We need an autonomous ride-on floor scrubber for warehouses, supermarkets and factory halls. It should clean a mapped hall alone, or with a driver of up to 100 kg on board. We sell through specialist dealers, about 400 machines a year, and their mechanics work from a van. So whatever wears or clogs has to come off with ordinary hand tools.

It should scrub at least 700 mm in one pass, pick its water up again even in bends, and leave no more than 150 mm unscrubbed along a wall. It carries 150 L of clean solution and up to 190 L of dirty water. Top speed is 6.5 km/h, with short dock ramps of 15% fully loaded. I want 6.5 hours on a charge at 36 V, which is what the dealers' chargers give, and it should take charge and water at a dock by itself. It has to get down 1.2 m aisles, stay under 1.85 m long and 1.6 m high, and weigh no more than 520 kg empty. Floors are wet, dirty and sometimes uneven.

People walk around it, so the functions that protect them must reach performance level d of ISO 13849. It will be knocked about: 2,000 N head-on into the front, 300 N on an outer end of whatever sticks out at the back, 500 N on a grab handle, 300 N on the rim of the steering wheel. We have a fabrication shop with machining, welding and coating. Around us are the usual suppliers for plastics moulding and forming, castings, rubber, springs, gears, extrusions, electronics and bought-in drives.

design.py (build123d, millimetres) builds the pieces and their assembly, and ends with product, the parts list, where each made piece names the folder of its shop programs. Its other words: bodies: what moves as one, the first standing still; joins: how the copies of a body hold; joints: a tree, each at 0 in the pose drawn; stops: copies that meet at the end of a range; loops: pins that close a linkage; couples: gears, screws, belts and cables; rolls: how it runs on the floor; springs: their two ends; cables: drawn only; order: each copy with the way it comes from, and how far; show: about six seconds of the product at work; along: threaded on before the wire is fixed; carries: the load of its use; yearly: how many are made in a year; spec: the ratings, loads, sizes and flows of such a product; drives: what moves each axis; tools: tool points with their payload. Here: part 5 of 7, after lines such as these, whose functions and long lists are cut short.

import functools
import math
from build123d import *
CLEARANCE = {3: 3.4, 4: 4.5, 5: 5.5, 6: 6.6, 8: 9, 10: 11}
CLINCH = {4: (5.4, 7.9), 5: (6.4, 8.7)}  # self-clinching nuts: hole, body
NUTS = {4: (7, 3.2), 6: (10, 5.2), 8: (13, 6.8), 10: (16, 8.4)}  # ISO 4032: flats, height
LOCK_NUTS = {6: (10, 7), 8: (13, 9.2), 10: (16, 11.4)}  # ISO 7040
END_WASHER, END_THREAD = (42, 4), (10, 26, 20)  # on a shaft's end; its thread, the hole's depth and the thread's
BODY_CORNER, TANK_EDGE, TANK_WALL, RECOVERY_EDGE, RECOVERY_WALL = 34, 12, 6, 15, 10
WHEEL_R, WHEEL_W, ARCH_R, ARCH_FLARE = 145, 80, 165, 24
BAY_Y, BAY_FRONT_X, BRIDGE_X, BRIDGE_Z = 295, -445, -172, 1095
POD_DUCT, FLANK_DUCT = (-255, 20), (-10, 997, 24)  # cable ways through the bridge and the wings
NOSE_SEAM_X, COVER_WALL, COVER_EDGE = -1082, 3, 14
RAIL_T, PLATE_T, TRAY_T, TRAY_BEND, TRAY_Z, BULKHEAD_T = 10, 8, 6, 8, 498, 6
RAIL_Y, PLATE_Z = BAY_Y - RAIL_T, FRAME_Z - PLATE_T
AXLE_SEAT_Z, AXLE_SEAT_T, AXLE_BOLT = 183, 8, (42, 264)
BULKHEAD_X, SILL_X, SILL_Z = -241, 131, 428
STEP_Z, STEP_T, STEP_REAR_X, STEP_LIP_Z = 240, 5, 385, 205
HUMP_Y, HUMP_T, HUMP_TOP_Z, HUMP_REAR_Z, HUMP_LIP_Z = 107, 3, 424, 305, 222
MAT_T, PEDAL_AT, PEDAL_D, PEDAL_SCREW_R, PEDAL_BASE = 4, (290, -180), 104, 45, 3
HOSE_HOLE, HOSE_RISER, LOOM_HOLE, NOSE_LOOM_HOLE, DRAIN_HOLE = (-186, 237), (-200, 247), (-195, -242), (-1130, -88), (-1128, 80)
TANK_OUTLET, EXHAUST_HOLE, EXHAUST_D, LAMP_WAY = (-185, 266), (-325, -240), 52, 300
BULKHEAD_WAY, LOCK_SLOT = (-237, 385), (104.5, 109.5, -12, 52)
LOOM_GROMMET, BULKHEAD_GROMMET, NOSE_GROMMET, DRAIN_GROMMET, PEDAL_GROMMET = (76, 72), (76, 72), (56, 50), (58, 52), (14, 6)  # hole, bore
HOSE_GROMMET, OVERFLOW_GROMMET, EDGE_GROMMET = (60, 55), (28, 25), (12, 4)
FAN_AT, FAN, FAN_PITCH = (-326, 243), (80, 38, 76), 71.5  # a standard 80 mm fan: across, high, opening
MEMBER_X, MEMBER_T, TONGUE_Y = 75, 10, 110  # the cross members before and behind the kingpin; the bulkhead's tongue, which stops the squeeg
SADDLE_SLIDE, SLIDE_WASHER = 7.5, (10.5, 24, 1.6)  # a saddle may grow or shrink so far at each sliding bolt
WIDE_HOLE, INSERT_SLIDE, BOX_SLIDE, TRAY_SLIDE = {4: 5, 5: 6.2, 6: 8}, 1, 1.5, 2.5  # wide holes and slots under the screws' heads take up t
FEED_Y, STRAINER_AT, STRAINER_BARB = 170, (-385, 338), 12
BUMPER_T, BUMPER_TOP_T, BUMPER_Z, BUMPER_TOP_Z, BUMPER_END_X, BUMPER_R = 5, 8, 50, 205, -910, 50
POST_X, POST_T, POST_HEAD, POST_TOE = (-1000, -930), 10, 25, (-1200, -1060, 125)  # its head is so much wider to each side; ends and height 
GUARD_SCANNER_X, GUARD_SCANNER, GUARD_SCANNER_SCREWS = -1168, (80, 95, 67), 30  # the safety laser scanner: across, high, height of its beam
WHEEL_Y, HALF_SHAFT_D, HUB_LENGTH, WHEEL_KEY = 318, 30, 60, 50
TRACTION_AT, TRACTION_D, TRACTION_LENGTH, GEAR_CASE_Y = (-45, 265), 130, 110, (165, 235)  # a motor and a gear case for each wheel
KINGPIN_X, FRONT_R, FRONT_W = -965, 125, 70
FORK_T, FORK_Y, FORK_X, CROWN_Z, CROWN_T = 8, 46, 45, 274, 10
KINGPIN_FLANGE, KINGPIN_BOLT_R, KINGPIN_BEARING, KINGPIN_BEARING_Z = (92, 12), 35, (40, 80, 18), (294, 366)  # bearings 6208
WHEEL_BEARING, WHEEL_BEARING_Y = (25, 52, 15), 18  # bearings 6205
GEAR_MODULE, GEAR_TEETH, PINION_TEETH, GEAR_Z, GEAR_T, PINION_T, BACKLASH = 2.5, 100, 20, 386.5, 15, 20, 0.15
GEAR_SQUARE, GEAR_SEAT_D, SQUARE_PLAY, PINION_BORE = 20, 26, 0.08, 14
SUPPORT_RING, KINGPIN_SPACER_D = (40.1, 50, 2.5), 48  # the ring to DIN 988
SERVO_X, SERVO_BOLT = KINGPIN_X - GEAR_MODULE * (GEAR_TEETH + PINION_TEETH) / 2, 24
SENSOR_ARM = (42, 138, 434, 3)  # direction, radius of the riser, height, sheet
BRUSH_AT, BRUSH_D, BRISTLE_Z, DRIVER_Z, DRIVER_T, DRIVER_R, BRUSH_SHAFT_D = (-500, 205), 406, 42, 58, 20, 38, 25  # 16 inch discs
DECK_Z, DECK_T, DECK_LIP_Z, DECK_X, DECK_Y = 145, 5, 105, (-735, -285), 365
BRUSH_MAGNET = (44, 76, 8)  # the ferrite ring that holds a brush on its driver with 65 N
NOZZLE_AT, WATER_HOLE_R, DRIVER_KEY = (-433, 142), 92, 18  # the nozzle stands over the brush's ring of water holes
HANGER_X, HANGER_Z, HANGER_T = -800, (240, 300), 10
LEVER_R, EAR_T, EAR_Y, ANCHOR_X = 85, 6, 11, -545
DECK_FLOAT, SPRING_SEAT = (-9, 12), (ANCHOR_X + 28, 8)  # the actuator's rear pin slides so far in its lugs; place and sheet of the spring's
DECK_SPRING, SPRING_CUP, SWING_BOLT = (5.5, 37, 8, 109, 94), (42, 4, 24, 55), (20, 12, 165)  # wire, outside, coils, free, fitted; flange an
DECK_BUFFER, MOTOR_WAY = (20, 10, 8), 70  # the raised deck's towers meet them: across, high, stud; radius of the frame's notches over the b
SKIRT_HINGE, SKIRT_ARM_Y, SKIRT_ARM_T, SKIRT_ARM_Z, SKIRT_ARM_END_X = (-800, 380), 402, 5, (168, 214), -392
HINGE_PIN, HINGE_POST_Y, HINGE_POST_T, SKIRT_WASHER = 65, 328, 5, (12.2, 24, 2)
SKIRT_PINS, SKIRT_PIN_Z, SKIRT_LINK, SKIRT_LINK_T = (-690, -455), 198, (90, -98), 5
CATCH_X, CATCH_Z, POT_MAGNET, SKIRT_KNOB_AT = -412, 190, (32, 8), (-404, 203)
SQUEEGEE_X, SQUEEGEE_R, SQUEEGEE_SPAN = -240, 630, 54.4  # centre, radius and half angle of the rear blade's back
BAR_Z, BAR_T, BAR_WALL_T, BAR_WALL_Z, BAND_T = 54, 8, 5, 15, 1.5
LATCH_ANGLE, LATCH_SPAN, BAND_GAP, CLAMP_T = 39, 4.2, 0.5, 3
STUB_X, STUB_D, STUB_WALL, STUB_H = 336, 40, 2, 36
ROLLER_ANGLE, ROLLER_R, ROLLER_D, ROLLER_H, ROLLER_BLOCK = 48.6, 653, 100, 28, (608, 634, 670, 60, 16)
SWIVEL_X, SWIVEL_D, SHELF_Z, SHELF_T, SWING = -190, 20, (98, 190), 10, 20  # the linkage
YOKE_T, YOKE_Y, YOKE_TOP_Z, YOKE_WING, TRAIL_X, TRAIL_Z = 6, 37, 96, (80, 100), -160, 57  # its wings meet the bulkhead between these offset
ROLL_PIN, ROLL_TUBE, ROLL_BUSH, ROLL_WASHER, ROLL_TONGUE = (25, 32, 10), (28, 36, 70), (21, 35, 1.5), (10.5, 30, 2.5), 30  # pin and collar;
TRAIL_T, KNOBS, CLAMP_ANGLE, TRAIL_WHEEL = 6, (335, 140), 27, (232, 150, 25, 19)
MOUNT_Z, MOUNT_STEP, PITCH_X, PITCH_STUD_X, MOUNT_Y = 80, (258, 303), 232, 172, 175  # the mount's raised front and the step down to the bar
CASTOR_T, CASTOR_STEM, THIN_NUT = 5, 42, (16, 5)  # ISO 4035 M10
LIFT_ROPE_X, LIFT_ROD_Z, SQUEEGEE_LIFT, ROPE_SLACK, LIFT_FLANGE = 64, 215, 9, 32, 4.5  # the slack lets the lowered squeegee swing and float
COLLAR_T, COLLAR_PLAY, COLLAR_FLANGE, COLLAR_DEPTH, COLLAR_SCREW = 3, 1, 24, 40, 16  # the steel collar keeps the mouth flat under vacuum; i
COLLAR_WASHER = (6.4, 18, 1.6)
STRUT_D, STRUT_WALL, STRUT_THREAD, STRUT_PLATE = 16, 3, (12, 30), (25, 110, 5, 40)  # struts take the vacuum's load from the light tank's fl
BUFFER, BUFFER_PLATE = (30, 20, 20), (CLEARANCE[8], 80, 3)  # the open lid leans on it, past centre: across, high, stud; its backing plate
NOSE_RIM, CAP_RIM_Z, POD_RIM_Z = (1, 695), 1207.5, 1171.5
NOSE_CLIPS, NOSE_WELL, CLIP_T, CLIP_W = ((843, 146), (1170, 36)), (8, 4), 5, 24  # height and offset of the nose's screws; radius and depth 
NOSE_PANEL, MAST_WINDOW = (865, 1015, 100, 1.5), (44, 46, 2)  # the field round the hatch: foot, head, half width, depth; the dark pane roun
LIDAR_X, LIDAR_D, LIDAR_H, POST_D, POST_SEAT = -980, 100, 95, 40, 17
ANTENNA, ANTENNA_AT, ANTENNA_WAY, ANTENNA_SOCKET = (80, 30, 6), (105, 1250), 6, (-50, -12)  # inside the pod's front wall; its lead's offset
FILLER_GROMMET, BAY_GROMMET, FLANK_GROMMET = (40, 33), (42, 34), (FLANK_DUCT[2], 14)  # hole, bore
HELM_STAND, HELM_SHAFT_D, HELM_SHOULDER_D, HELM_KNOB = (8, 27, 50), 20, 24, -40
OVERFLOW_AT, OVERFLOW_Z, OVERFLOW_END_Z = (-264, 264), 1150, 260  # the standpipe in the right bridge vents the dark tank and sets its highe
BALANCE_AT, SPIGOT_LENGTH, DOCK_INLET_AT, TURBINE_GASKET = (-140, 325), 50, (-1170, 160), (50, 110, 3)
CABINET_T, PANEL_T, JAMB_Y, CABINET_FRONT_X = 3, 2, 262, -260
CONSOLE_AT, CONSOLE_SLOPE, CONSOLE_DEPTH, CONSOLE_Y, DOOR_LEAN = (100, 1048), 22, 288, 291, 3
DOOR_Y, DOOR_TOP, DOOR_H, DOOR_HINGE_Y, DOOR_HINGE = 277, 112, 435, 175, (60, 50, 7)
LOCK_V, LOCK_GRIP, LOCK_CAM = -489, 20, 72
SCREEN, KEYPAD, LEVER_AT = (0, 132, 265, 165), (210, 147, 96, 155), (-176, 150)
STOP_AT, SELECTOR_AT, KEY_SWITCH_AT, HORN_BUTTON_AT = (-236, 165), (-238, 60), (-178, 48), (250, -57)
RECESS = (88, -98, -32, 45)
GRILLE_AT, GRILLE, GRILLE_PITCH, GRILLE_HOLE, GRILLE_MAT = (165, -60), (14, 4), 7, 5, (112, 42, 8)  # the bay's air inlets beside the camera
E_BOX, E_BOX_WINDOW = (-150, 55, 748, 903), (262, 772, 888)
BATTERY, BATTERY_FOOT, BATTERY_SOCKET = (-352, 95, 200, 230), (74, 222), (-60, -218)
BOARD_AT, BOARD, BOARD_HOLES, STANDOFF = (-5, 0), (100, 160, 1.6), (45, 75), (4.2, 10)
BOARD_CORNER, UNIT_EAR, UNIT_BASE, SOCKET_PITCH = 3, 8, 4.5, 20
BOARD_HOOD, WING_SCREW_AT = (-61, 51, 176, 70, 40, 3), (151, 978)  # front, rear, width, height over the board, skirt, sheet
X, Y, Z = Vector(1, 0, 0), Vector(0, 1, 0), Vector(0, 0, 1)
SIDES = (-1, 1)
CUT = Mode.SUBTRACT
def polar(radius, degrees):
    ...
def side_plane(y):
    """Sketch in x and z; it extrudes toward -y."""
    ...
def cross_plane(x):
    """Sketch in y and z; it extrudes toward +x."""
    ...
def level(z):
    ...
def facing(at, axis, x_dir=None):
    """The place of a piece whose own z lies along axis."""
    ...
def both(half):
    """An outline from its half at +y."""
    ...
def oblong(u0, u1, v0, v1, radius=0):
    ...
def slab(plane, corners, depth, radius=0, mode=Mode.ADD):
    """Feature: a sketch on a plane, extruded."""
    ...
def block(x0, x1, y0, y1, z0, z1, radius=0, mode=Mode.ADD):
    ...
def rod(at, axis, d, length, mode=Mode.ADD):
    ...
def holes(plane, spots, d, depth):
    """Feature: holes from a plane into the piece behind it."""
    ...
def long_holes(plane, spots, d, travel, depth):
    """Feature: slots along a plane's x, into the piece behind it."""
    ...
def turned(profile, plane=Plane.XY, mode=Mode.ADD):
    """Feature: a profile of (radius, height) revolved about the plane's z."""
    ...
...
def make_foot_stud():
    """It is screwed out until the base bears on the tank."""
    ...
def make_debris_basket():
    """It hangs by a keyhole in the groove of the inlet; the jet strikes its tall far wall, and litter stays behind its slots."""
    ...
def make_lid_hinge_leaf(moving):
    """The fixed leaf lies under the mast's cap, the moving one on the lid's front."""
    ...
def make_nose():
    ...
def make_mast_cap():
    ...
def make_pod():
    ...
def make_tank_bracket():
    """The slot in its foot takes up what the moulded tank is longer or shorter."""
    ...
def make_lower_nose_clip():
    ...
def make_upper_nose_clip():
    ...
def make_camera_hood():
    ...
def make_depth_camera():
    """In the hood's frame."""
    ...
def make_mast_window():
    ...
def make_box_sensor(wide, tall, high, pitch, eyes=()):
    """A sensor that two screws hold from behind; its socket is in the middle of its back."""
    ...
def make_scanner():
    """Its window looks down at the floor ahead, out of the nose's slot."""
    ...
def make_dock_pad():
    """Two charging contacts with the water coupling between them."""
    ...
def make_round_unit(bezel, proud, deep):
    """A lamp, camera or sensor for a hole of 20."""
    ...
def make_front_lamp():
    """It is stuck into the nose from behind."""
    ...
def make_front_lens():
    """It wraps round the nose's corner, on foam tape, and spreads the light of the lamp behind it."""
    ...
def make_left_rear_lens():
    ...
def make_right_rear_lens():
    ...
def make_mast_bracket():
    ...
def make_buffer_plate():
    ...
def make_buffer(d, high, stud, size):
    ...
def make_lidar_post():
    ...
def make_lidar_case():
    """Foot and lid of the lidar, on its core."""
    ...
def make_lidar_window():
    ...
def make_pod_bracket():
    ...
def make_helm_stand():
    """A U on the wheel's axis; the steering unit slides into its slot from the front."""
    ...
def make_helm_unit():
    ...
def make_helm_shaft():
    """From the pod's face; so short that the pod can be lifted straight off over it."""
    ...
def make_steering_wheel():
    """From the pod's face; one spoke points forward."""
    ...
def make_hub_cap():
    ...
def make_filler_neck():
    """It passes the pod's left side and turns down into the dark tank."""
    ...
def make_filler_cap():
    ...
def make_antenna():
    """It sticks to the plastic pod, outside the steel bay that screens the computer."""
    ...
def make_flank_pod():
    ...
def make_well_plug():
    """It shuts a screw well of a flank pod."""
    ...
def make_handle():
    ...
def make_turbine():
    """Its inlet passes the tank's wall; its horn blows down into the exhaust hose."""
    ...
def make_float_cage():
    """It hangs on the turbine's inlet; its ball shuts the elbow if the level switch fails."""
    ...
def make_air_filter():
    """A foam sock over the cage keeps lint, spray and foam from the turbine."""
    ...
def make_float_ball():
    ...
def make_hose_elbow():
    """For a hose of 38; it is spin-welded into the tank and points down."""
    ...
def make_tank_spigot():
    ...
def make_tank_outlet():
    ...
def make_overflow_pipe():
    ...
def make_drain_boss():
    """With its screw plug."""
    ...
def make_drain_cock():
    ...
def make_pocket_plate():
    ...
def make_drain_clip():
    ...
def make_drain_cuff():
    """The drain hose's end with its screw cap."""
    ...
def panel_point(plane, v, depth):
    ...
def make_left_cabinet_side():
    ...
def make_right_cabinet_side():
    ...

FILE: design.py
def make_board_bay():
    (front, rear, low, high), (half, sill, head), y = E_BOX, E_BOX_WINDOW, BAY_Y - CABINET_T
    with BuildPart() as bay:
        slab(side_plane(y), bent([(front, high), (front, low), (rear, low), (rear, high)], PANEL_T), 2 * y)
        slab(cross_plane(rear - PANEL_T), oblong(-half, half, sill, head, 8), PANEL_T, mode=CUT)
        holes(level(E_FLOOR), [(BATTERY_SOCKET[0], BATTERY_SOCKET[1] - 22)], BAY_GROMMET[0], PANEL_T)
        holes(level(E_FLOOR), [(BOARD_AT[0] + u, BOARD_AT[1] + v) for u, v in corners(*BOARD_HOLES)], STANDOFF[0], PANEL_T)
        screw_holes("Bay screw", CLINCH[4][0])
    return bay.part


def make_console():
    with BuildPart() as console:
        slab(side_plane(CONSOLE_Y), bent([panel_point(FASCIA, 1.5 - DOOR_TOP, 0), CONSOLE_AT, panel_point(CONSOLE, CONSOLE_DEPTH, 0)], PANEL_T), 2 * CONSOLE_Y)
        slab(Plane(SCREEN_PLACE).offset(-PANEL_T), oblong(15 - SCREEN[2] / 2, SCREEN[2] / 2 - 15, 15 - SCREEN[3] / 2, SCREEN[3] / 2 - 15, 4), PANEL_T, mode=CUT)
        slab(Plane(LEVER).offset(-PANEL_T), oblong(-16, 16, -31, 31, 3), PANEL_T, mode=CUT)
        slab(FASCIA.offset(-PANEL_T), oblong(-RECESS[0], RECESS[0], RECESS[1], RECESS[2], 2), PANEL_T, mode=CUT)
        holes(CONSOLE, [STOP_AT, SELECTOR_AT, KEY_SWITCH_AT, KEYPAD[:2]], 22.3, PANEL_T)
        holes(FASCIA, [HORN_BUTTON_AT], 22.3, PANEL_T)
        for s in SIDES:
            holes(FASCIA, [(s * GRILLE_AT[0] + at.position.X, GRILLE_AT[1] + at.position.Y) for at in GridLocations(GRILLE_PITCH, GRILLE_PITCH, *GRILLE).local_locations], GRILLE_HOLE, PANEL_T)
        holes(Plane(SCREEN_PLACE), SCREEN_STUDS, CLEARANCE[4], PANEL_T)
        holes(Plane(LEVER), LEVER_STUDS, CLEARANCE[4], PANEL_T)
        clear("Console screw")
        screw_holes("Door hinge screw", CLINCH[5][0])
    return console.part


@functools.cache
def make_grille_mat():
    """It keeps dust and splashes out of the bay."""
    wide, tall, t = GRILLE_MAT
    with BuildPart() as pad:
        block(-wide / 2, wide / 2, -tall / 2, tall / 2, -t, 0, 3)
    return pad.part


def make_camera_recess():
    """In the fascia's frame."""
    with BuildPart() as recess:
        slab(cross_plane(-RECESS[0]), bent([(RECESS[2], -PANEL_T), (RECESS[2], -RECESS[3]), (RECESS[1] + 14, -RECESS[3]), (RECESS[1], -PANEL_T - 0.7)], PANEL_T), 2 * RECESS[0])
        holes(level(-RECESS[3]), [(u, RECESS[2] - 16) for u in (-32, 32)], CLEARANCE[4], PANEL_T)
        holes(level(-RECESS[3]), [(0, RECESS[2] - 16)], 14, PANEL_T)
    return recess.part


def make_console_seal():
    """It shuts the gap between the console and the tanks."""
    gap, half = BAY_Y - CONSOLE_Y, BAY_Y
    with BuildPart() as seal:
        slab(level(-PANEL_T), [(-half, 20), (half, 20), (half, CONSOLE_DEPTH + gap, 12), (-half, CONSOLE_DEPTH + gap, 12)], PANEL_T)
        block(-CONSOLE_Y, CONSOLE_Y, 0, CONSOLE_DEPTH, -PANEL_T, 0, mode=CUT)
    return seal.part


def make_door_seal():
    """In the fascia's frame; its lip lies behind the door's upper edge."""
    with BuildPart() as seal:
        slab(cross_plane(3 - JAMB_Y), [(10 - DOOR_TOP, -PANEL_T), (10 - DOOR_TOP, -5), (-10 - DOOR_TOP, -5), (-10 - DOOR_TOP, -PANEL_T), (-5 - DOOR_TOP, -3), (1.5 - DOOR_TOP, -3), (1.5 - DOOR_TOP, -PANEL_T)], 2 * JAMB_Y - 6)
    return seal.part


@functools.cache
def make_recess_cheek():
    with BuildPart() as cheek:
        slab(cross_plane(0), oblong(RECESS[1] - 4, RECESS[2] + 4, -RECESS[3] - 4, -PANEL_T), PANEL_T)
    return cheek.part


def make_door():
    """In the fascia's frame."""
    top = -DOOR_TOP - 1.5
    with BuildPart() as door:
        block(-DOOR_Y, DOOR_Y, top - DOOR_H, top, -PANEL_T, 0, 3)
        holes(Plane.XY, [(s * DOOR_HINGE_Y + u, -DOOR_TOP - 16) for s in SIDES for u in (-18, 18)], CLINCH[5][0], PANEL_T)
        holes(Plane.XY, [(0, LOCK_V)], 19.2, PANEL_T)
    return door.part


@functools.cache
def make_door_hinge_leaf(moving):
    """Opened right round, the leaves lie face to face."""
    (long, wide, t), s = DOOR_HINGE, -1 if moving else 1
    low, high = (7.2, long / 2) if moving else (-long / 2, 7)
    with BuildPart() as leaf:
        block(-long / 2, long / 2, *sorted((s * t, s * wide / 2)), 0, t, 2)
        block(low, high, *sorted((s * 3, s * (t + 3))), 2, t)
        rod((low, 0, t), X, 2 * t - 1, high - low)
        rod((-long / 2, 0, t), X, 6.05 if moving else 6, long, mode=CUT if moving else Mode.ADD)
        holes(level(t), [(u, s * 16) for u in (-18, 18)], CLEARANCE[5], t)
        holes(level(t), [(u, s * 16) for u in (-18, 18)], 10.5, t - 3.8)
    return leaf.part


def make_lock_barrel():
    with BuildPart() as barrel:
        turned([(6.55, 0.2 - LOCK_GRIP), (9.5, 0.2 - LOCK_GRIP), (9.5, 0), (11.5, 0), (11, 2.5), (6.55, 2.5)])
    return barrel.part


def make_lock_plug():
    with BuildPart() as plug:
        rod((0, 0, -LOCK_GRIP), Z, 13, LOCK_GRIP + 2.5)
        block(-4, 4, -4, 4, -LOCK_GRIP - 1.8, -LOCK_GRIP)
        block(-1, 1, -4, 4, -8, 2.5, mode=CUT)
        rod((0, 0, -LOCK_GRIP - 2), Z, 5, 10, mode=CUT)
    return plug.part


def make_lock_cam():
    with BuildPart() as cam:
        block(-8, 8, -LOCK_CAM, 8, -LOCK_GRIP - 2, -LOCK_GRIP, 5)
        block(-4.02, 4.02, -4.02, 4.02, -LOCK_GRIP - 2, -LOCK_GRIP, mode=CUT)
    return cam.part

@functools.cache
def make_panel_switch(kind):
    """A switch for a hole of 22, with its contact block behind."""
    with BuildPart() as switch:
        turned([(0, -46), (10.5, -46), (10.5, -14), (11, -14), (11, 0), *{"stop": [(30, 0), (30, 2), (15, 4), (15, 12), (8, 12), (8, 20), (0, 20)], "key": [(14.5, 0), (14.5, 8), (12, 10), (12, 24, 2), (0, 24)]}.get(kind, [(14.5, 0), (14.5, 9, 2), (11, 9), (11, 12, 2), (0, 12)])])
        if kind == "selector":
            block(-4, 4, -17, 17, 12, 26, 3)
        if kind == "key":
            block(-1, 1, -4, 4, 12, 24, mode=CUT)
    return switch.part


def make_stop_head():
    with BuildPart() as head:
        turned([(0, 20), (20, 20), (20, 32, 5), (10, 38, 20), (0, 39)])
    return head.part


def studs(spots):
    for spot in spots:
        rod((*spot, 0), -Z, 4, 8)


def make_screen():
    wide, tall = SCREEN[2:]
    with BuildPart() as screen:
        block(-wide / 2, wide / 2, -tall / 2, tall / 2, 0, 2.5, 5)
        block(16 - wide / 2, wide / 2 - 16, 16 - tall / 2, tall / 2 - 16, -28, 0, 4)
        studs(SCREEN_STUDS)
    return screen.part


def make_keypad():
    wide, tall = KEYPAD[2:]
    with BuildPart() as keypad:
        block(-wide / 2, wide / 2, -tall / 2, tall / 2, 0, 1.5, 5)
        for u, v in [(u, v) for u in (-22, 22) for v in (56, 19, -18)] + [(-22, -55)]:
            rod((u, v, 1.5), Z, 22, 0.8)
        block(8, 36, -68, -42, 1.5, 3, 4)
        rod((0, 0, 0), -Z, 14, 10)
    return keypad.part


def make_drive_lever():
    with BuildPart() as lever:
        block(-24, 24, -52, 52, 0, 4, 5)
        block(-15, 15, -30, 30, -34, 0, 3)
        block(-14, 14, -34, 34, 4, 10, 4)
        slab(side_plane(34), [(-6, 10), (8, 10), (8, 22, 4), (62, 30, 6), (62, 40, 4), (-6, 34, 8)], 18)
        studs(LEVER_STUDS)
    return lever.part


def make_battery():
    """A steel drawer with notched rear corners, two feet, a folding handle, a screwed lid with two plugged lifting holes, and its socket."""
    (front, rear, half, high), (x, y) = BATTERY, BATTERY_FOOT
    with BuildPart() as battery:
        slab(level(TRAY_Z), both([(front, half, 4), (rear - 40, half, 4), (rear - 40, half - 28), (rear, half - 28, 3)]), high)
        block(rear - 40, rear, -y - 16, y + 16, TRAY_Z, TRAY_Z + 4, 4)
        slab(cross_plane(rear), oblong(-55, 55, TRAY_Z + 125, TRAY_Z + 150, 3), 3)
        slab(cross_plane(rear), oblong(-50, 50, TRAY_Z + 85, TRAY_Z + 140, 10), 7)
        slab(cross_plane(rear), oblong(-43, 43, TRAY_Z + 92, TRAY_Z + 124, 4), 7, mode=CUT)
        block(BATTERY_SOCKET[0] - 28, BATTERY_SOCKET[0] + 28, -half - 52, -half, TRAY_Z + 110, TRAY_Z + 170, 3)
        for s in SIDES:
            holes(Plane((0, s * (half - 28), TRAY_Z), x_dir=X, z_dir=Y * s), [(rear - 20, -s * z) for z in (70, 150)], 18, 10)
            rod((rear, s * 80, TRAY_Z + high - 10), X, 8, 2)
            rod((rear - 190, s * (half - 35), TRAY_Z + high), Z, 20, 6)
        clear("Battery foot screw")
    return battery.part


def make_board():
    with BuildPart() as board:
        block(-BOARD[0] / 2, BOARD[0] / 2, -BOARD[1] / 2, BOARD[1] / 2, 0, BOARD[2], BOARD_CORNER)
        holes(level(BOARD[2]), corners(*BOARD_HOLES), 3.2, BOARD[2])
    return board.part


def make_board_hood():
    """It keeps drips off the board; the cables leave by its open sides."""
    front, rear, wide, high, skirt, t = BOARD_HOOD
    top = BOARD_PLACE.position.Z + BOARD[2] + high + t
    with BuildPart() as hood:
        slab(side_plane(wide / 2), bent([(rear, top - skirt), (rear, top), (front, top), (front, top - skirt)], t), wide)
        clear("Board screw")
    return hood.part


@functools.cache
def make_hood_pillar():
    with BuildPart() as pillar:
        slab(Plane.XY, [polar(3.2, a) for a in range(0, 360, 60)], BOARD_HOOD[3])
        rod((0, 0, 0), -Z, 3, 6)
        holes(level(BOARD_HOOD[3]), [(0, 0)], 3, 8)
    return pillar.part


def socket_u(name, k):
    return (k - (UNITS[name][4] - 1) / 2) * SOCKET_PITCH


def make_unit(name):
    _, long, wide, high, sockets = UNITS[name]
    with BuildPart() as unit:
        block(-long / 2 - 2 * UNIT_EAR, long / 2 + 2 * UNIT_EAR, -14, 14, 0, UNIT_BASE, 5)
        block(-long / 2, long / 2, -wide / 2, wide / 2, 0, high, 5)
        for v in range(20, wide // 2 - 6, 9):
            for s in SIDES:
                block(-long / 2, long / 2, s * v - 2.5, s * v + 2.5, high - 10, high, mode=CUT)  # between the cooling fins
        for k in range(sockets):
            rod((socket_u(name, k), 0, -8 if name == "Traction controller" else high), Z, 17, 8)
        holes(level(UNIT_BASE), pair(long / 2 + UNIT_EAR), CLEARANCE[4 if name in ("Computer", "Converter", "Fuse block", "Main fuse", "Contactor") else 5], UNIT_BASE)
        if name == "Computer":
            rod((*ANTENNA_SOCKET, high), Z, 8, 8)
        if name == "Nose junction box":
            long_holes(level(UNIT_BASE), pair(long / 2 + UNIT_EAR), CLEARANCE[5], BOX_SLIDE, UNIT_BASE)
    return unit.part


def foot_plate():
    block(-16, 16, -48, 48, 0, UNIT_BASE, 5)
    holes(level(UNIT_BASE), [(0, s * 40) for s in SIDES], CLEARANCE[5], UNIT_BASE)


def barb(at, axis):
    rod(at, axis, 12, 22)


def make_pump():
    with BuildPart() as pump:
        foot_plate()
        block(-16, 16, -20, 20, UNIT_BASE, 12)
        rod((-40, 0, 38), X, 60, 100)
        slab(cross_plane(-75), oblong(-32, 32, 6, 70, 12), 35)
        barb((-58, -14, 70), Z)
        barb((-58, 14, 70), Z)
    return pump.part


def make_valve():
    with BuildPart() as valve:
        foot_plate()
        block(-14, 14, -28, 28, UNIT_BASE, 32, 4)
        rod((14, 0, 18), X, 28, 40)
        for v in (-19, 0, 19):
            barb((0, v, 32), Z)
    return valve.part


def make_feed_tee():
    """The two saddles drain into it; the pressure in it tells their level."""
    reach = TANK_OUTLET[0] - BULKHEAD_X
    with BuildPart() as tee:
        foot_plate()
        rod((0, 0, UNIT_BASE), Z, 26, reach + 10)
        barb((12, 0, reach), X)
        barb((-12, 0, reach), -X)
        barb((0, 0, 0), -Z)
        rod((0, 0, 24), -X - Y, 16, 40)  # pressure sensor
    return tee.part


def make_strainer():
    """Outside the right rail, where a hand reaches its cock and its bowl."""
    with BuildPart() as strainer:
        foot_plate()
        turned([(0, UNIT_BASE), (24, UNIT_BASE), (24, 36), (22, 38), (22, 82, 8), (0, 82)])
        for s in SIDES:
            rod((0, s * STRAINER_BARB, 0), -Z, 12, 32)
        rod((0, 0, 22), -X, 12, 30)
        block(-34, -30, -6, 6, 14, 56)  # the cock's lever
    return strainer.part


def make_horn():
    with BuildPart() as horn:
        foot_plate()
        turned([(0, UNIT_BASE), (20, UNIT_BASE), (30, 20), (30, 34, 3), (24, 34), (8, 26), (0, 26)])
    return horn.part


def at_each(places, piece):
    return [place * piece for place in places]


def inserts(kind, d):
    return at_each([seat for _, seat in INSERTS[kind, d]], make_insert(kind, d))


def flanks(x, y, z):
    """The same place on the left and on the right."""
    return [Pos(x, s * y, z) for s in SIDES]


def half_turns(x, y, z):
    """The same place on the left and on the right; the left copy is turned round."""
    return [Pos(x, s * y, z) * Rot(0, 0, 90 - 90 * s) for s in SIDES]


LOWER_PIVOT = Pos(HANGER_X, 0, HANGER_Z[0])
TRACTION = [facing((TRACTION_AT[0], s * GEAR_CASE_Y[0], TRACTION_AT[1]), -Y * s, Z) for s in SIDES]
SPRING_FOOT = facing((sum(SPRING_SEAT), 0, LEVER_PIN.Z), X)
SPRING_HEAD = SPRING_FOOT * Pos(0, 0, DECK_SPRING[4]) * Rot(180, 0, 0)
WHEEL_BEARINGS = [FRONT_AXLE * Rot(90 - 90 * s, 0, 0) * Pos(0, 0, WHEEL_BEARING_Y) for s in SIDES]
KINGPIN_BEARINGS = [KINGPIN * Pos(0, 0, z) for z in KINGPIN_BEARING_Z]
SWITCHES = [STOP_BUTTON, SELECTOR, KEY_SWITCH, HORN_BUTTON]
CLINCH_NUTS = [*behind("Door hinge screw", 3.8 + PANEL_T), *behind("Door screw", 3.8 + PANEL_T), *behind("Console screw", PANEL_T + CABINET_T)]
SKIRT_PIN_NUTS = [*behind("Skirt arm pin", 6 + SKIRT_ARM_T), *behind("Skirt carrier pin", 6 + SKIRT_ARM_T)]
BRACE_NUTS = [*behind("Prop bolt", COLLAR_T + STRUT_D), *behind("Plate bolt", STRUT_PLATE[2] + STRUT_D), *behind("Crossing bolt", STRUT_PLATE[2] + STRUT_D), *behind("Strut bolt", 2 * STRUT_D)]
STRUT_PLACES = [facing(ball, way, STRUT_WAY if k < 4 else Y) for k, (ball, way, _) in enumerate(STRUT_FEET)]
LATCH = Pos(SQUEEGEE_X, 0, 0) * Rot(0, 0, LATCH_ANGLE)
CAMERAS = [MAST_CAMERAS[0] * Pos(0, 0, MAST_WINDOW[2]), MAST_CAMERAS[1], *[at * POD_EYE.location for at in FLANK_PODS]]
PANEL_UNITS = [*MAST_CAMERAS, *CAMERAS[2:], *SONARS, *REAR_LAMPS]

if __name__ == "__main__":
    assembly = Compound(children=[
        *[Pos(0, y, 0) * make_frame_side() for y in (-BAY_Y - RAIL_Y, 0)],  # Frame side
        make_frame_plate(),  # Frame plate-1
        *[Pos(KINGPIN_X + s * MEMBER_X, 0, 0) * make_cross_member() for s in SIDES],  # Cross member
        make_battery_tray(),  # Battery tray-1
        make_bulkhead(),  # Bulkhead-1
        *at_each(half_turns(0, AXLE_BOLT[1], AXLE_SEAT_Z), make_axle_seat()),  # Axle seat
        make_left_foot_well(),  # Left foot well-1
        make_right_foot_well(),  # Right foot well-1
        make_hump(),  # Hump-1
        *[Pos(0, y, 0) * make_hump_cheek() for y in (HUMP_T - 2 * HUMP_Y, 0)],  # Hump cheek
        *at_each(flanks(0, PIVOT_Y, 0), make_link_hanger()),  # Link hanger
        *at_each(flanks(0, EAR_Y + EAR_T / 2, 0), make_actuator_lug()),  # Actuator lug
        make_spring_seat(),  # Spring seat-1
        *[facing((TOWER_X, s * PIVOT_Y, PLATE_Z), -Z) * make_buffer(*DECK_BUFFER, 6) for s in SIDES],  # Deck buffer
        *[Pos(SWIVEL_X, 0, z) * make_swivel_shelf() for z in SHELF_Z],  # Swivel shelf
        Pos(*LOOM_HOLE, TRAY_Z) * make_grommet(*LOOM_GROMMET, TRAY_T),  # Tray grommet-1
        Pos(*HOSE_HOLE, TRAY_Z) * make_grommet(*HOSE_GROMMET, TRAY_T),  # Hose grommet-1
        Pos(*OVERFLOW_AT, TRAY_Z) * make_grommet(*OVERFLOW_GROMMET, TRAY_T),  # Overflow grommet-1
        Pos(*FAN_AT, TRAY_Z) * make_fan(),  # Fan-1
        on_bulkhead(-1, *BULKHEAD_WAY) * make_grommet(*BULKHEAD_GROMMET, BULKHEAD_T),  # Bulkhead grommet-1
        facing((*NOSE_LOOM_HOLE, PLATE_Z), -Z, X) * make_nose_grommet(),  # Nose grommet-1
        facing((*DRAIN_HOLE, PLATE_Z), -Z) * make_grommet(*DRAIN_GROMMET, PLATE_T),  # Drain grommet-1
        facing((*PEDAL_AT, STEP_Z - STEP_T), -Z) * make_grommet(*PEDAL_GROMMET, STEP_T),  # Pedal grommet-1
        make_left_mat(),  # Left mat-1
        make_right_mat(),  # Right mat-1
        Pos(*PEDAL_AT, STEP_Z) * make_pedal(),  # Pedal-1
        make_bumper_wall(),  # Bumper wall-1
        make_bumper_top(),  # Bumper top-1
        make_bumper_shelf(),  # Bumper shelf-1
        *[Pos(0, y, 0) * make_bumper_post() for y in (POST_T - 2 * RAIL_Y, 0)],  # Bumper post
        make_guard_rail(),  # Guard rail-1
        make_safety_edge(),  # Safety edge-1
        EDGE_LEAD * make_grommet(*EDGE_GROMMET, BUMPER_T),  # Edge grommet-1
        Pos(GUARD_SCANNER_X, 0, SHELF_TOP_Z) * make_safety_scanner(),  # Safety scanner-1
        *at_each(CLIFF_SENSORS, make_cliff_sensor()),  # Cliff sensor
        *at_each(CLIFF_SENSORS, make_cliff_bracket()),  # Cliff bracket
        *[facing(end, X) * make_tube_plug() for end in (GUARD_LINE[0], GUARD_LINE[-1])],  # Tube plug
        Pos(*EXHAUST_HOLE, TRAY_Z) * make_silencer(),  # Silencer-1
        make_transaxle(),  # Transaxle-1
        *at_each(TRACTION, make_traction_motor()),  # Traction motor
        *[at * Pos(0, 0, TRACTION_LENGTH) * make_parking_brake() for at in TRACTION],  # Parking brake
        BRAKE_RELEASE * make_brake_release(),  # Brake release-1
        *at_each(REAR_WHEELS, make_half_shaft()),  # Half shaft
        *[at * Pos(0, 0, 4) * make_key(HALF_SHAFT_D, WHEEL_KEY) for at in REAR_WHEELS],  # Wheel key
        *at_each(REAR_WHEELS, make_rear_wheel()),  # Rear wheel
        *[at * Pos(0, 0, WHEEL_W) * Rot(0, 0, 45 + 45 * s) * make_wheel_cover() for s, at in zip(SIDES, REAR_WHEELS)],  # Wheel cover
        *[at * Pos(0, 0, WHEEL_W) * Rot(0, 0, 45 + 45 * s) * make_wheel_inlay() for s, at in zip(SIDES, REAR_WHEELS)],  # Wheel inlay
        *at_each([*[at * Pos(0, 0, HUB_LENGTH) for at in REAR_WHEELS], *[at * Pos(0, 0, DRIVER_Z - END_WASHER[1]) for at in BRUSHES], KINGPIN * Pos(0, 0, GEAR_Z + GEAR_T), Pos(SWIVEL_X, 0, SWIVEL_TOP)], make_end_washer()),  # End washer
        KINGPIN * make_steering_housing(),  # Steering housing-1
        *at_each(KINGPIN_BEARINGS, make_bearing_outer(*KINGPIN_BEARING)),  # Kingpin bearing outer
        *at_each(KINGPIN_BEARINGS, make_bearing_inner(*KINGPIN_BEARING)),  # Kingpin bearing inner
        KINGPIN * make_kingpin(),  # Kingpin-1
        KINGPIN_BEARINGS[0] * Pos(0, 0, KINGPIN_BEARING[2]) * make_kingpin_spacer(),  # Kingpin spacer-1
        KINGPIN * Pos(0, 0, GEAR_Z - SUPPORT_RING[2]) * make_ring(*SUPPORT_RING),  # Support ring-1
        KINGPIN * Pos(0, 0, GEAR_Z) * make_steering_gear(),  # Steering gear-1
        KINGPIN * Pos(0, 0, GEAR_Z + GEAR_T + END_WASHER[1]) * make_magnet_screw(),  # Magnet screw-1
        make_sensor_arm(),  # Sensor arm-1
        SENSOR_PLANE.location * Pos(0, 0, SENSOR_ARM[2]) * make_angle_sensor(),  # Angle sensor-1
        KINGPIN * make_fork_crown(),  # Fork crown-1

        *at_each(flanks(KINGPIN_X, FORK_Y + FORK_T / 2, 0), make_fork_cheek()),  # Fork cheek
        FRONT_AXLE * make_front_axle(),  # Front axle-1
        FRONT_AXLE * make_front_wheel(),  # Front wheel-1
        *at_each(WHEEL_BEARINGS, make_bearing_outer(*WHEEL_BEARING)),  # Wheel bearing outer
        *at_each(WHEEL_BEARINGS, make_bearing_inner(*WHEEL_BEARING)),  # Wheel bearing inner
        *[at * Pos(0, 0, WHEEL_BEARING[2]) * make_axle_spacer() for at in WHEEL_BEARINGS],  # Axle spacer
        Pos(SERVO_X, 0, PLATE_Z) * make_steering_servo(),  # Steering servo-1
        SERVO * make_servo_shaft(),  # Servo shaft-1
        SERVO * Pos(0, 0, GEAR_Z + 1) * make_key(PINION_BORE, 16),  # Small key-1
        SERVO * Pos(0, 0, GEAR_Z - 1) * make_steering_pinion(),  # Steering pinion-1
        SERVO * Pos(0, 0, GEAR_Z - 1 + PINION_T) * make_ring(5.3, 20, 2),  # Pinion washer-1
        make_deck(),  # Deck-1
        *at_each(flanks(0, PIVOT_Y, 0), make_deck_tower()),  # Deck tower
        *at_each([*LINKS[0], *LINKS[1]], make_deck_link()),  # Deck link
        LOWER_PIVOT * make_lift_tube(),  # Lift tube-1
        *[LOWER_PIVOT * Rot(0, LINK_ANGLE, 0) * at * make_lift_lever() for at in flanks(0, EAR_Y + EAR_T / 2, 0)],  # Lift lever
        *[at * Pos(0, 0, PIVOT_GAP) * Rot(180, 0, 0) * make_bush(12, 14, 9, 20, 1) for pins in LINK_PINS for at in pins],  # Link bush
        Pos(ANCHOR_X, 0, LEVER_PIN.Z) * make_deck_actuator(),  # Deck actuator-1
        Pos(LEVER_PIN) * make_deck_actuator_rod(),  # Deck actuator rod-1
        *[facing((x, 17.5, LEVER_PIN.Z), Y) * make_nut(8, *LOCK_NUTS[8]) for x in (LEVER_PIN.X, ANCHOR_X)],  # Actuator nut
        Pos(ANCHOR_X, 0, LEVER_PIN.Z) * make_swing_bolt(),  # Swing bolt-1
        SPRING_FOOT * make_deck_spring(),  # Deck spring-1
        SPRING_HEAD * make_spring_cup(),  # Spring cup-1
        SPRING_HEAD * Pos(0, 0, -SPRING_CUP[1]) * Rot(180, 0, 0) * make_nut(10, *LOCK_NUTS[10]),  # Spring nut-1
        *at_each([*behind("Brush motor screw", 10 + DECK_T), *behind("Skirt stop", DECK_T)], make_nut(8, *LOCK_NUTS[8])),  # Deck nut
        *[at * Pos(0, 0, DECK_Z) * make_brush_motor() for at in BRUSHES],  # Brush motor
        *at_each(BRUSHES, make_brush_shaft()),  # Brush shaft
        *[at * Pos(0, 0, DRIVER_Z + 1.5) * make_key(BRUSH_SHAFT_D, DRIVER_KEY) for at in BRUSHES],  # Driver key
        *[at * Pos(0, 0, DRIVER_Z) * make_brush_driver() for at in BRUSHES],  # Brush driver
        *at_each(BRUSHES, make_brush()),  # Brush
        *[at * Pos(0, 0, DRIVER_Z - BRUSH_MAGNET[2]) * make_ring(*BRUSH_MAGNET) for at in BRUSHES],  # Brush magnet
        *at_each(flanks(*NOZZLE_AT, DECK_Z), make_nozzle()),  # Nozzle
        *at_each(half_turns(CATCH_X, CATCH_Y, 0), make_catch_bracket()),  # Catch bracket
        *[facing((CATCH_X, s * CATCH_Y, CATCH_Z), Y * s) * make_pot_magnet() for s in SIDES],  # Pot magnet
        *at_each(flanks(*SKIRT_HINGE, DECK_Z), make_ring(*SKIRT_WASHER)),  # Skirt washer
        make_left_hinge_post(),  # Left hinge post-1
        make_right_hinge_post(),  # Right hinge post-1
        *at_each(behind("Skirt hinge pin", HINGE_PIN + DECK_T), make_nut(10, *LOCK_NUTS[10])),  # Pin nut
        *at_each(behind("Trail pin", 2 * (YOKE_Y + YOKE_T)), make_nut(10, *NUTS[10])),  # Trail nut
        *at_each(SKIRT_PIN_NUTS, make_nut(6, *NUTS[6])),  # Skirt nut
        make_left_skirt_arm(),  # Left skirt arm-1
        make_right_skirt_arm(),  # Right skirt arm-1
        *[facing((SKIRT_KNOB_AT[0], s * SKIRT_ARM_Y, SKIRT_KNOB_AT[1]), Y * s) * make_skirt_knob() for s in SIDES],  # Skirt knob
        *at_each(SKIRT_LINKS, make_skirt_link()),  # Skirt link
        make_left_skirt_carrier(),  # Left skirt carrier-1
        make_right_skirt_carrier(),  # Right skirt carrier-1
        *[Pos(x + SKIRT_LINK[0], s * (SKIRT_ARM_Y - SKIRT_ARM_T / 2), 0) * make_carrier_lug() for s in SIDES for x in SKIRT_PINS],  # Carrier lug
        *at_each(BLADE_SIDES, make_skirt_blade()),  # Skirt blade
        *at_each(BLADE_SIDES, make_blade_strip()),  # Blade strip
        *[Pos(SWIVEL_X, 0, z) * Rot(180 * under, 0, 0) * make_bush(SWIVEL_D, 23, 11.5, 30, 1.5) for z, under in ((SHELF_Z[0], True), (SHELF_Z[1] + SHELF_T, False))],  # Swivel bush
        Pos(SWIVEL_X, 0, 0) * make_yoke(),  # Yoke-1
        Pos(SWIVEL_X, 0, 0) * make_swivel_pin(),  # Swivel pin-1
        make_trailing_arm(),  # Trailing arm-1
        *at_each(TRAIL_SLEEVES, make_trail_sleeve()),  # Trail sleeve
        *[at * Rot(90 - 90 * s, 0, 0) * Pos(0, 0, TRAIL_SLEEVE[2]) * make_bush(12, 14, 9, 20, 1) for at in TRAIL_SLEEVES for s in SIDES],  # Trail bush
        ROLL_AXIS * make_roll_pin(),  # Roll pin-1
        ROLL_AXIS * Pos(0, 0, ROLL_SEAT) * make_roll_tube(),  # Roll tube-1
        *[ROLL_AXIS * at * make_bush(ROLL_PIN[0], ROLL_TUBE[0], *ROLL_BUSH) for at in (Pos(0, 0, ROLL_SEAT) * Rot(180, 0, 0), Pos(0, 0, ROLL_SEAT + ROLL_TUBE[2]))],  # Roll bush
        ROLL_AXIS * Pos(0, 0, ROLL_END) * make_ring(*ROLL_WASHER),  # Roll washer-1
        make_squeegee_mount(),  # Squeegee mount-1
        *[Pos(PITCH_STUD_X, 0, z) * make_nut(8, *NUTS[8]) for z in (MOUNT_Z - NUTS[8][1], MOUNT_Z + TRAIL_T)],  # Pitch nut
        *at_each(CASTORS, make_castor_fork()),  # Castor fork
        *[Pos(at.position.X, at.position.Y, z) * make_nut(10, *THIN_NUT) for z in (MOUNT_Z - THIN_NUT[1], MOUNT_Z + TRAIL_T) for at in CASTORS],  # Castor nut
        *at_each(TRAIL_WHEELS, make_trail_wheel()),  # Trail wheel
        Pos(LIFT_ROPE_X, 0, TRAIL_FLOOR) * make_eye_bolt(),  # Eye bolt-1
        facing((LIFT_ROPE_X, 0, TRAIL_FLOOR - TRAIL_T), -Z) * make_nut(8, *NUTS[8]),  # Eye nut-1
        Pos(LIFT_ROPE_X, 0, TRAY_Z - TRAY_T) * make_squeegee_actuator(),  # Squeegee actuator-1
        Pos(LIFT_ROPE_X, 0, LIFT_ROD_Z) * make_squeegee_actuator_rod(),  # Squeegee actuator rod-1
        make_squeegee_bar(),  # Squeegee bar-1
        make_bar_rear_wall(),  # Bar rear wall-1
        make_bar_front_wall(),  # Bar front wall-1
        Pos(STUB_X, 0, BAR_Z) * make_hose_stub(),  # Hose stub-1
        make_rear_blade(),  # Rear blade-1
        make_front_blade(),  # Front blade-1
        make_rear_band(),  # Rear band-1
        make_front_band(),  # Front band-1
        make_short_band(),  # Short band-1
        LATCH * make_band_latch(),  # Band latch-1
        LATCH * make_latch_lever(),  # Latch lever-1
        *at_each(ROLLER_BLOCKS, make_roller_block()),  # Roller block
        *[at * Pos(0, 0, ROLLER_BLOCK[4] + 0.5) * make_wall_roller() for at in ROLLER_BLOCKS],  # Wall roller
        *at_each(BLADE_CLAMPS, make_blade_clamp()),  # Blade clamp
        *at_each(STAR_KNOBS, make_star_knob()),  # Star knob
        make_left_saddle(),  # Left saddle-1
        make_right_saddle(),  # Right saddle-1
        make_roof_seal(),  # Roof seal-1
        *[at * Pos(0, 0, -SLIDE_WASHER[2]) * make_ring(*SLIDE_WASHER) for name in ("Saddle floor bolt", "Saddle tail bolt") for at in FIXINGS[name]["places"]],  # Slide washer
        make_recovery_tank(),  # Recovery tank-1
        *at_each(TANK_BRACKETS, make_tank_bracket()),  # Tank bracket
        make_lid(),  # Lid-1
        make_lid_seal(),  # Lid seal-1
        make_collar_flange(),  # Collar flange-1
        make_left_collar(),  # Left collar-1
        make_right_collar(),  # Right collar-1
        *at_each(STRUT_PLACES[:2], make_strut("Tank prop")),  # Tank prop
        *at_each(STRUT_PLACES[2:4], make_strut("Flank strut")),  # Flank strut
        STRUT_PLACES[4] * make_strut("Long strut"),  # Long strut-1
        BRACE.location * Pos(0, 0, STRUT_D / 2) * make_strut_plate(),  # Strut plate-1
        *at_each(STRUT_PLACES, make_foot_stud()),  # Foot stud
        *[facing(ball, way) * make_foot_base() for ball, _, way in STRUT_FEET],  # Foot base
        *at_each(BRACE_NUTS, make_nut(6, *LOCK_NUTS[6])),  # Brace nut
        *at_each(behind("Collar screw", COLLAR_T + RECOVERY_WALL), make_ring(*COLLAR_WASHER)),  # Collar washer
        *at_each(behind("Collar screw", COLLAR_T + RECOVERY_WALL + COLLAR_WASHER[2]), make_nut(6, *LOCK_NUTS[6])),  # Collar nut
        BASKET_PLACE * make_debris_basket(),  # Debris basket-1
        make_lid_hinge_leaf(False),  # Lid hinge fixed leaf-1
        make_lid_hinge_leaf(True),  # Lid hinge moving leaf-1
        TURBINE * make_turbine(),  # Turbine-1
        TURBINE * make_ring(*TURBINE_GASKET),  # Turbine gasket-1
        TURBINE * make_float_cage(),  # Float cage-1
        TURBINE * make_float_ball(),  # Float ball-1
        TURBINE * make_air_filter(),  # Air filter-1
        *at_each(HOSE_ELBOWS, make_hose_elbow()),  # Hose elbow
        *at_each(DRAIN_BOSSES, make_drain_boss()),  # Drain boss
        DRAIN_COCK * make_drain_cock(),  # Drain cock-1
        *at_each([*OUTLETS, DOCK_INLET], make_tank_outlet()),  # Tank outlet
        *at_each(BALANCE_SPIGOTS, make_tank_spigot()),  # Tank spigot
        LEVEL_SWITCH * make_round_unit(34, 14, 40),  # Level switch-1
        OVERFLOW * make_overflow_pipe(),  # Overflow pipe-1
        SPOUT * make_grommet(*FILLER_GROMMET, TANK_WALL),  # Filler grommet-1
        POCKET_PLACE * make_pocket_plate(),  # Pocket plate-1
        DRAIN_CLIP * make_drain_clip(),  # Drain clip-1
        DRAIN_CLIP * make_drain_cuff(),  # Drain cuff-1
        *at_each(HANDLES, make_handle()),  # Grab handle
        *at_each(FLANK_PODS, make_flank_pod()),  # Flank pod
        *[at * Pos(*spot, high) * make_well_plug() for at in FLANK_PODS for spot, high in zip(FLANK_POD_SCREWS, PLUG_HEIGHTS)],  # Well plug
        *at_each(CAMERAS, make_round_unit(28, 4, 12)),  # Round camera
        make_left_rear_lens(),  # Left rear lens-1
        make_right_rear_lens(),  # Right rear lens-1
        *at_each(FRONT_LENSES, make_front_lens()),  # Front lens
        *at_each(FRONT_LAMPS, make_front_lamp()),  # Front lamp
        *at_each(REAR_LAMPS, make_round_unit(24, 2, 16)),  # Rear lamp
        FRONT_WALL.location * make_nose(),  # Nose-1

        *[on_front_wall(s * NOSE_CLIPS[0][1], CLIP_FEET[0], CLIP_BASES[0]) * make_lower_nose_clip() for s in SIDES],  # Lower nose clip
        *[on_front_wall(s * NOSE_CLIPS[1][1], CLIP_FEET[1]) * make_upper_nose_clip() for s in SIDES],  # Upper nose clip
        CAMERA_FACE * make_camera_hood(),  # Camera hood-1
        CAMERA_FACE * make_depth_camera(),  # Depth camera-1
        DOCK_PAD * make_dock_pad(),  # Dock pad-1
        SCANNER * make_scanner(),  # Floor scanner-1
        *at_each(SONARS, make_round_unit(26, 3, 20)),  # Sonar
        *[at * Pos(0, 0, -COVER_WALL - 4) * make_nut(20, 24, 4) for at in PANEL_UNITS],  # Panel nut
        make_mast_bracket(),  # Mast bracket-1
        Pos(LIDAR_X, 0, 0) * make_lidar_post(),  # Lidar post-1
        Pos(0, 0, CAP_RIM_Z) * make_mast_cap(),  # Mast cap-1
        MAST_CAMERAS[0] * make_mast_window(),  # Mast window-1
        LID_BUFFER * make_buffer(*BUFFER, 8),  # Lid buffer-1
        LID_BUFFER * Pos(0, 0, -COVER_WALL - BUFFER_PLATE[2]) * make_buffer_plate(),  # Buffer plate-1
        LID_BUFFER * Pos(0, 0, -COVER_WALL - BUFFER_PLATE[2]) * Rot(180, 0, 0) * make_nut(8, *LOCK_NUTS[8]),  # Buffer nut-1
        LIDAR * make_lidar_case(),  # Lidar-1
        LIDAR * make_lidar_window(),  # Lidar window-1
        make_pod_bracket(),  # Pod bracket-1
        HELM_UNIT * make_helm_stand(),  # Helm stand-1
        HELM_UNIT * make_helm_unit(),  # Helm unit-1
        POD_FACE.location * make_helm_shaft(),  # Helm shaft-1
        POD_FACE.location * Pos(0, 0, 1.5) * make_key(HELM_SHAFT_D, 14),  # Helm key-1
        Pos(0, 0, POD_RIM_Z) * make_pod(),  # Pod-1
        POD_FACE.location * make_steering_wheel(),  # Steering wheel-1
        POD_FACE.location * make_hub_cap(),  # Hub cap-1
        make_filler_neck(),  # Filler neck-1
        FILLER * make_ring(48, 62, 6),  # Filler nut-1
        FILLER * Pos(0, 0, 6) * make_filler_cap(),  # Filler cap-1
        ANTENNA_PLACE * make_antenna(),  # Antenna-1
        make_left_cabinet_side(),  # Left cabinet side-1
        make_right_cabinet_side(),  # Right cabinet side-1
        *[facing((FLANK_DUCT[0], s * (BAY_Y - CABINET_T), FLANK_DUCT[1]), -Y * s) * make_grommet(*FLANK_GROMMET, CABINET_T) for s in SIDES],  # Flank grommet
        facing((BATTERY_SOCKET[0], BATTERY_SOCKET[1] - 22, E_BOX[2]), -Z) * make_grommet(*BAY_GROMMET, PANEL_T),  # Bay grommet-1
        *at_each(behind("Bay screw", UNIT_BASE + PANEL_T), make_clinch_nut(4)),  # Bay nut
        make_board_bay(),  # Board bay-1
        make_console(),  # Console-1
        CONSOLE.location * make_console_seal(),  # Console seal-1
        FASCIA.location * make_door_seal(),  # Door seal-1
        *[FASCIA.location * Pos(s * GRILLE_AT[0], GRILLE_AT[1], -PANEL_T) * make_grille_mat() for s in SIDES],  # Grille mat
        FASCIA.location * make_camera_recess(),  # Camera recess-1
        *[FASCIA.location * Pos(u, 0, 0) * make_recess_cheek() for u in (-RECESS[0] - PANEL_T, RECESS[0])],  # Recess cheek
        REAR_CAMERA * make_box_sensor(90, 24, 24, 32, ((-28, 0), (0, 0), (28, 0))),  # Rear camera-1
        SCREEN_PLACE * make_screen(),  # Screen-1
        KEYPAD_PLACE * make_keypad(),  # Keypad-1
        LEVER * make_drive_lever(),  # Drive lever-1
        *at_each(STUD_NUTS, make_nut(4, *NUTS[4])),  # Stud nut
        STOP_BUTTON * make_panel_switch("stop"),  # Emergency stop-1
        STOP_BUTTON * make_stop_head(),  # Emergency stop head-1
        SELECTOR * make_panel_switch("selector"),  # Selector-1
        KEY_SWITCH * make_panel_switch("key"),  # Key switch-1
        HORN_BUTTON * make_panel_switch("push"),  # Push button-1
        *[at * Pos(0, 0, -PANEL_T - 6) * make_ring(22, 29, 6) for at in SWITCHES],  # Switch nut
        FASCIA.location * make_door(),  # Door-1
        *at_each(DOOR_HINGES, make_door_hinge_leaf(False)),  # Door hinge fixed leaf
        *at_each(DOOR_HINGES, make_door_hinge_leaf(True)),  # Door hinge moving leaf
        *at_each(CLINCH_NUTS, make_clinch_nut(5)),  # Clinch nut
        LOCK * make_lock_barrel(),  # Lock barrel-1
        LOCK * make_lock_plug(),  # Lock plug-1
        LOCK * make_lock_cam(),  # Lock cam-1
        LOCK * Pos(0, 0, -PANEL_T - 3) * make_nut(19, 22, 3),  # Lock nut-1
        make_battery(),  # Battery-1
        *[Pos(BOARD_AT[0] + u, BOARD_AT[1] + v, E_BOX[2]) * make_ring(3, *STANDOFF) for u, v in corners(*BOARD_HOLES)],  # Standoff
        BOARD_PLACE * make_board(),  # Control board-1
        *at_each(spots_on(BOARD_PLACE, corners(*BOARD_HOLES), BOARD[2]), make_hood_pillar()),  # Hood pillar
        make_board_hood(),  # Board hood-1
        UNITS["Traction controller"][0] * make_unit("Traction controller"),  # Traction controller-1
        UNITS["Brush controller"][0] * make_unit("Brush controller"),  # Brush controller-1
        *[UNITS[name][0] * make_unit("Rear junction box") for name in ("Front junction box", "Rear junction box")],  # Junction box
        UNITS["Nose junction box"][0] * make_unit("Nose junction box"),  # Nose junction box-1
        UNITS["Safety relay"][0] * make_unit("Safety relay"),  # Safety relay-1
        UNITS["Computer"][0] * make_unit("Computer"),  # Computer-1
        UNITS["Converter"][0] * make_unit("Converter"),  # Converter-1
        UNITS["Fuse block"][0] * make_unit("Fuse block"),  # Fuse block-1
        UNITS["Main fuse"][0] * make_unit("Main fuse"),  # Main fuse-1
        UNITS["Contactor"][0] * make_unit("Contactor"),  # Contactor-1
        PUMP * make_pump(),  # Pump-1
        VALVE * make_valve(),  # Water valve-1
        STRAINER * make_strainer(),  # Strainer-1
        FEED_TEE * make_feed_tee(),  # Feed tee-1
        HORN * make_horn(),  # Horn-1
        *inserts("Insert", 4),  # Insert M4
        *inserts("Insert", 5),  # Insert M5
        *inserts("Insert", 6),  # Insert M6
        *inserts("Insert", 8),  # Insert M8
        *inserts("Heavy insert", 4),  # Heavy insert M4
        *inserts("Heavy insert", 5),  # Heavy insert M5
        *inserts("Heavy insert", 6),  # Heavy insert M6
        *inserts("Heavy insert", 8),  # Heavy insert M8
        *screws("Axle bolt"),  # Axle bolt
        *screws("Wheel screw"),  # Wheel screw
        *screws("Wheel cover screw"),  # Wheel cover screw
        *screws("Housing screw"),  # Housing screw
        *screws("Crown screw"),  # Crown screw
        *screws("Front axle screw"),  # Front axle screw
        *screws("Servo screw"),  # Servo screw
        *screws("Pinion screw"),  # Pinion screw
        *screws("Sensor arm screw"),  # Sensor arm screw
        *screws("Angle sensor screw"),  # Angle sensor screw
        *screws("Bumper bolt"),  # Bumper bolt
        *screws("Edge screw"),  # Edge screw
        *screws("Safety scanner screw"),  # Safety scanner screw
        *screws("Fan screw"),  # Fan screw
        *screws("Saddle floor bolt"),  # Saddle floor bolt
        *screws("Saddle tail bolt"),  # Saddle tail bolt
        *screws("Saddle side bolt"),  # Saddle side bolt
        *screws("Tray bolt"),  # Tray bolt
        *screws("Pedal screw"),  # Pedal screw
        *screws("Link pin"),  # Link pin
        *screws("Deck pin"),  # Deck pin
        *screws("Actuator pin"),  # Actuator pin
        *screws("Brush motor screw"),  # Brush motor screw
        *screws("Driver screw"),  # Driver screw
        *screws("Skirt hinge pin"),  # Skirt hinge pin
        *screws("Skirt stop"),  # Skirt stop
        *screws("Skirt arm pin"),  # Skirt arm pin
        *screws("Skirt carrier pin"),  # Skirt carrier pin
        *screws("Float stop"),  # Float stop
        *screws("Blade screw"),  # Blade screw
        *screws("Band screw"),  # Band screw
        *screws("Front band screw"),  # Front band screw
        *screws("Roller block screw"),  # Roller block screw
        *screws("Roller pin"),  # Roller pin
        *screws("Trail wheel pin"),  # Trail wheel pin
        *screws("Trail pin"),  # Trail pin
        *screws("Roll screw"),  # Roll screw
        *screws("Pitch screw"),  # Pitch screw
        *screws("Swivel screw"),  # Swivel screw
        *screws("Squeegee actuator screw"),  # Squeegee actuator screw
        *screws("Tank bracket screw"),  # Tank bracket screw
        *screws("Tank foot screw"),  # Tank foot screw
        *screws("Clip screw"),  # Clip screw
        *screws("Nose box screw"),  # Nose box screw
        *screws("Nose screw"),  # Nose screw
        *screws("Front camera screw"),  # Front camera screw
        *screws("Dock pad screw"),  # Dock pad screw
        *screws("Scanner screw"),  # Scanner screw
        *screws("Cliff sensor screw"),  # Cliff sensor screw
        *screws("Pocket screw"),  # Pocket screw
        *screws("Wing screw"),  # Wing screw
        *screws("Lid hinge screw"),  # Lid hinge screw
        *screws("Lid screw"),  # Lid screw
        *screws("Mast screw"),  # Mast screw
        *screws("Cap screw"),  # Cap screw
        *screws("Lidar screw"),  # Lidar screw
        *screws("Pod bracket screw"),  # Pod bracket screw
        *screws("Pod screw"),  # Pod screw
        *screws("Helm unit screw"),  # Helm unit screw
        *screws("Helm screw"),  # Helm screw
        *screws("Flank pod screw"),  # Flank pod screw
        *screws("Handle screw"),  # Handle screw
        *screws("Rear lens screw"),  # Rear lens screw
        *screws("Turbine screw"),  # Turbine screw
        *screws("Drain clip screw"),  # Drain clip screw
        *screws("Collar screw"),  # Collar screw
        *screws("Prop bolt"),  # Prop bolt
        *screws("Plate bolt"),  # Plate bolt
        *screws("Crossing bolt"),  # Crossing bolt
        *screws("Strut bolt"),  # Strut bolt
        *screws("Cabinet screw"),  # Cabinet screw
        *screws("Wing bolt"),  # Wing bolt
        *screws("Console screw"),  # Console screw
        *screws("Door hinge screw"),  # Door hinge screw
        *screws("Door screw"),  # Door screw
        *screws("Cam screw"),  # Cam screw
        *screws("Rear camera screw"),  # Rear camera screw
        *screws("Battery foot screw"),  # Battery foot screw
        *screws("Board screw"),  # Board screw
        *screws("Bay screw"),  # Bay screw
        *screws("Tray unit screw"),  # Tray unit screw
        *screws("Relay screw"),  # Relay screw
        *screws("Release screw"),  # Release screw
        *screws("Strainer screw"),  # Strainer screw
        *screws("Bulkhead rear screw"),  # Bulkhead rear screw
        *screws("Bulkhead front screw"),  # Bulkhead front screw
    ])


STEEL, STAINLESS, ALUMINIUM = "mild steel S235", "stainless steel 304", "aluminium 6061-T6"
BLACK, GREY, DARK_TANK, LIGHT_TANK, RED, BLUE = "#1b1b1d paint", "#55565a paint", "#4a4a4c plastic", "#dcdce0 plastic", "#e8604c plastic", "#19c8f0 plastic"
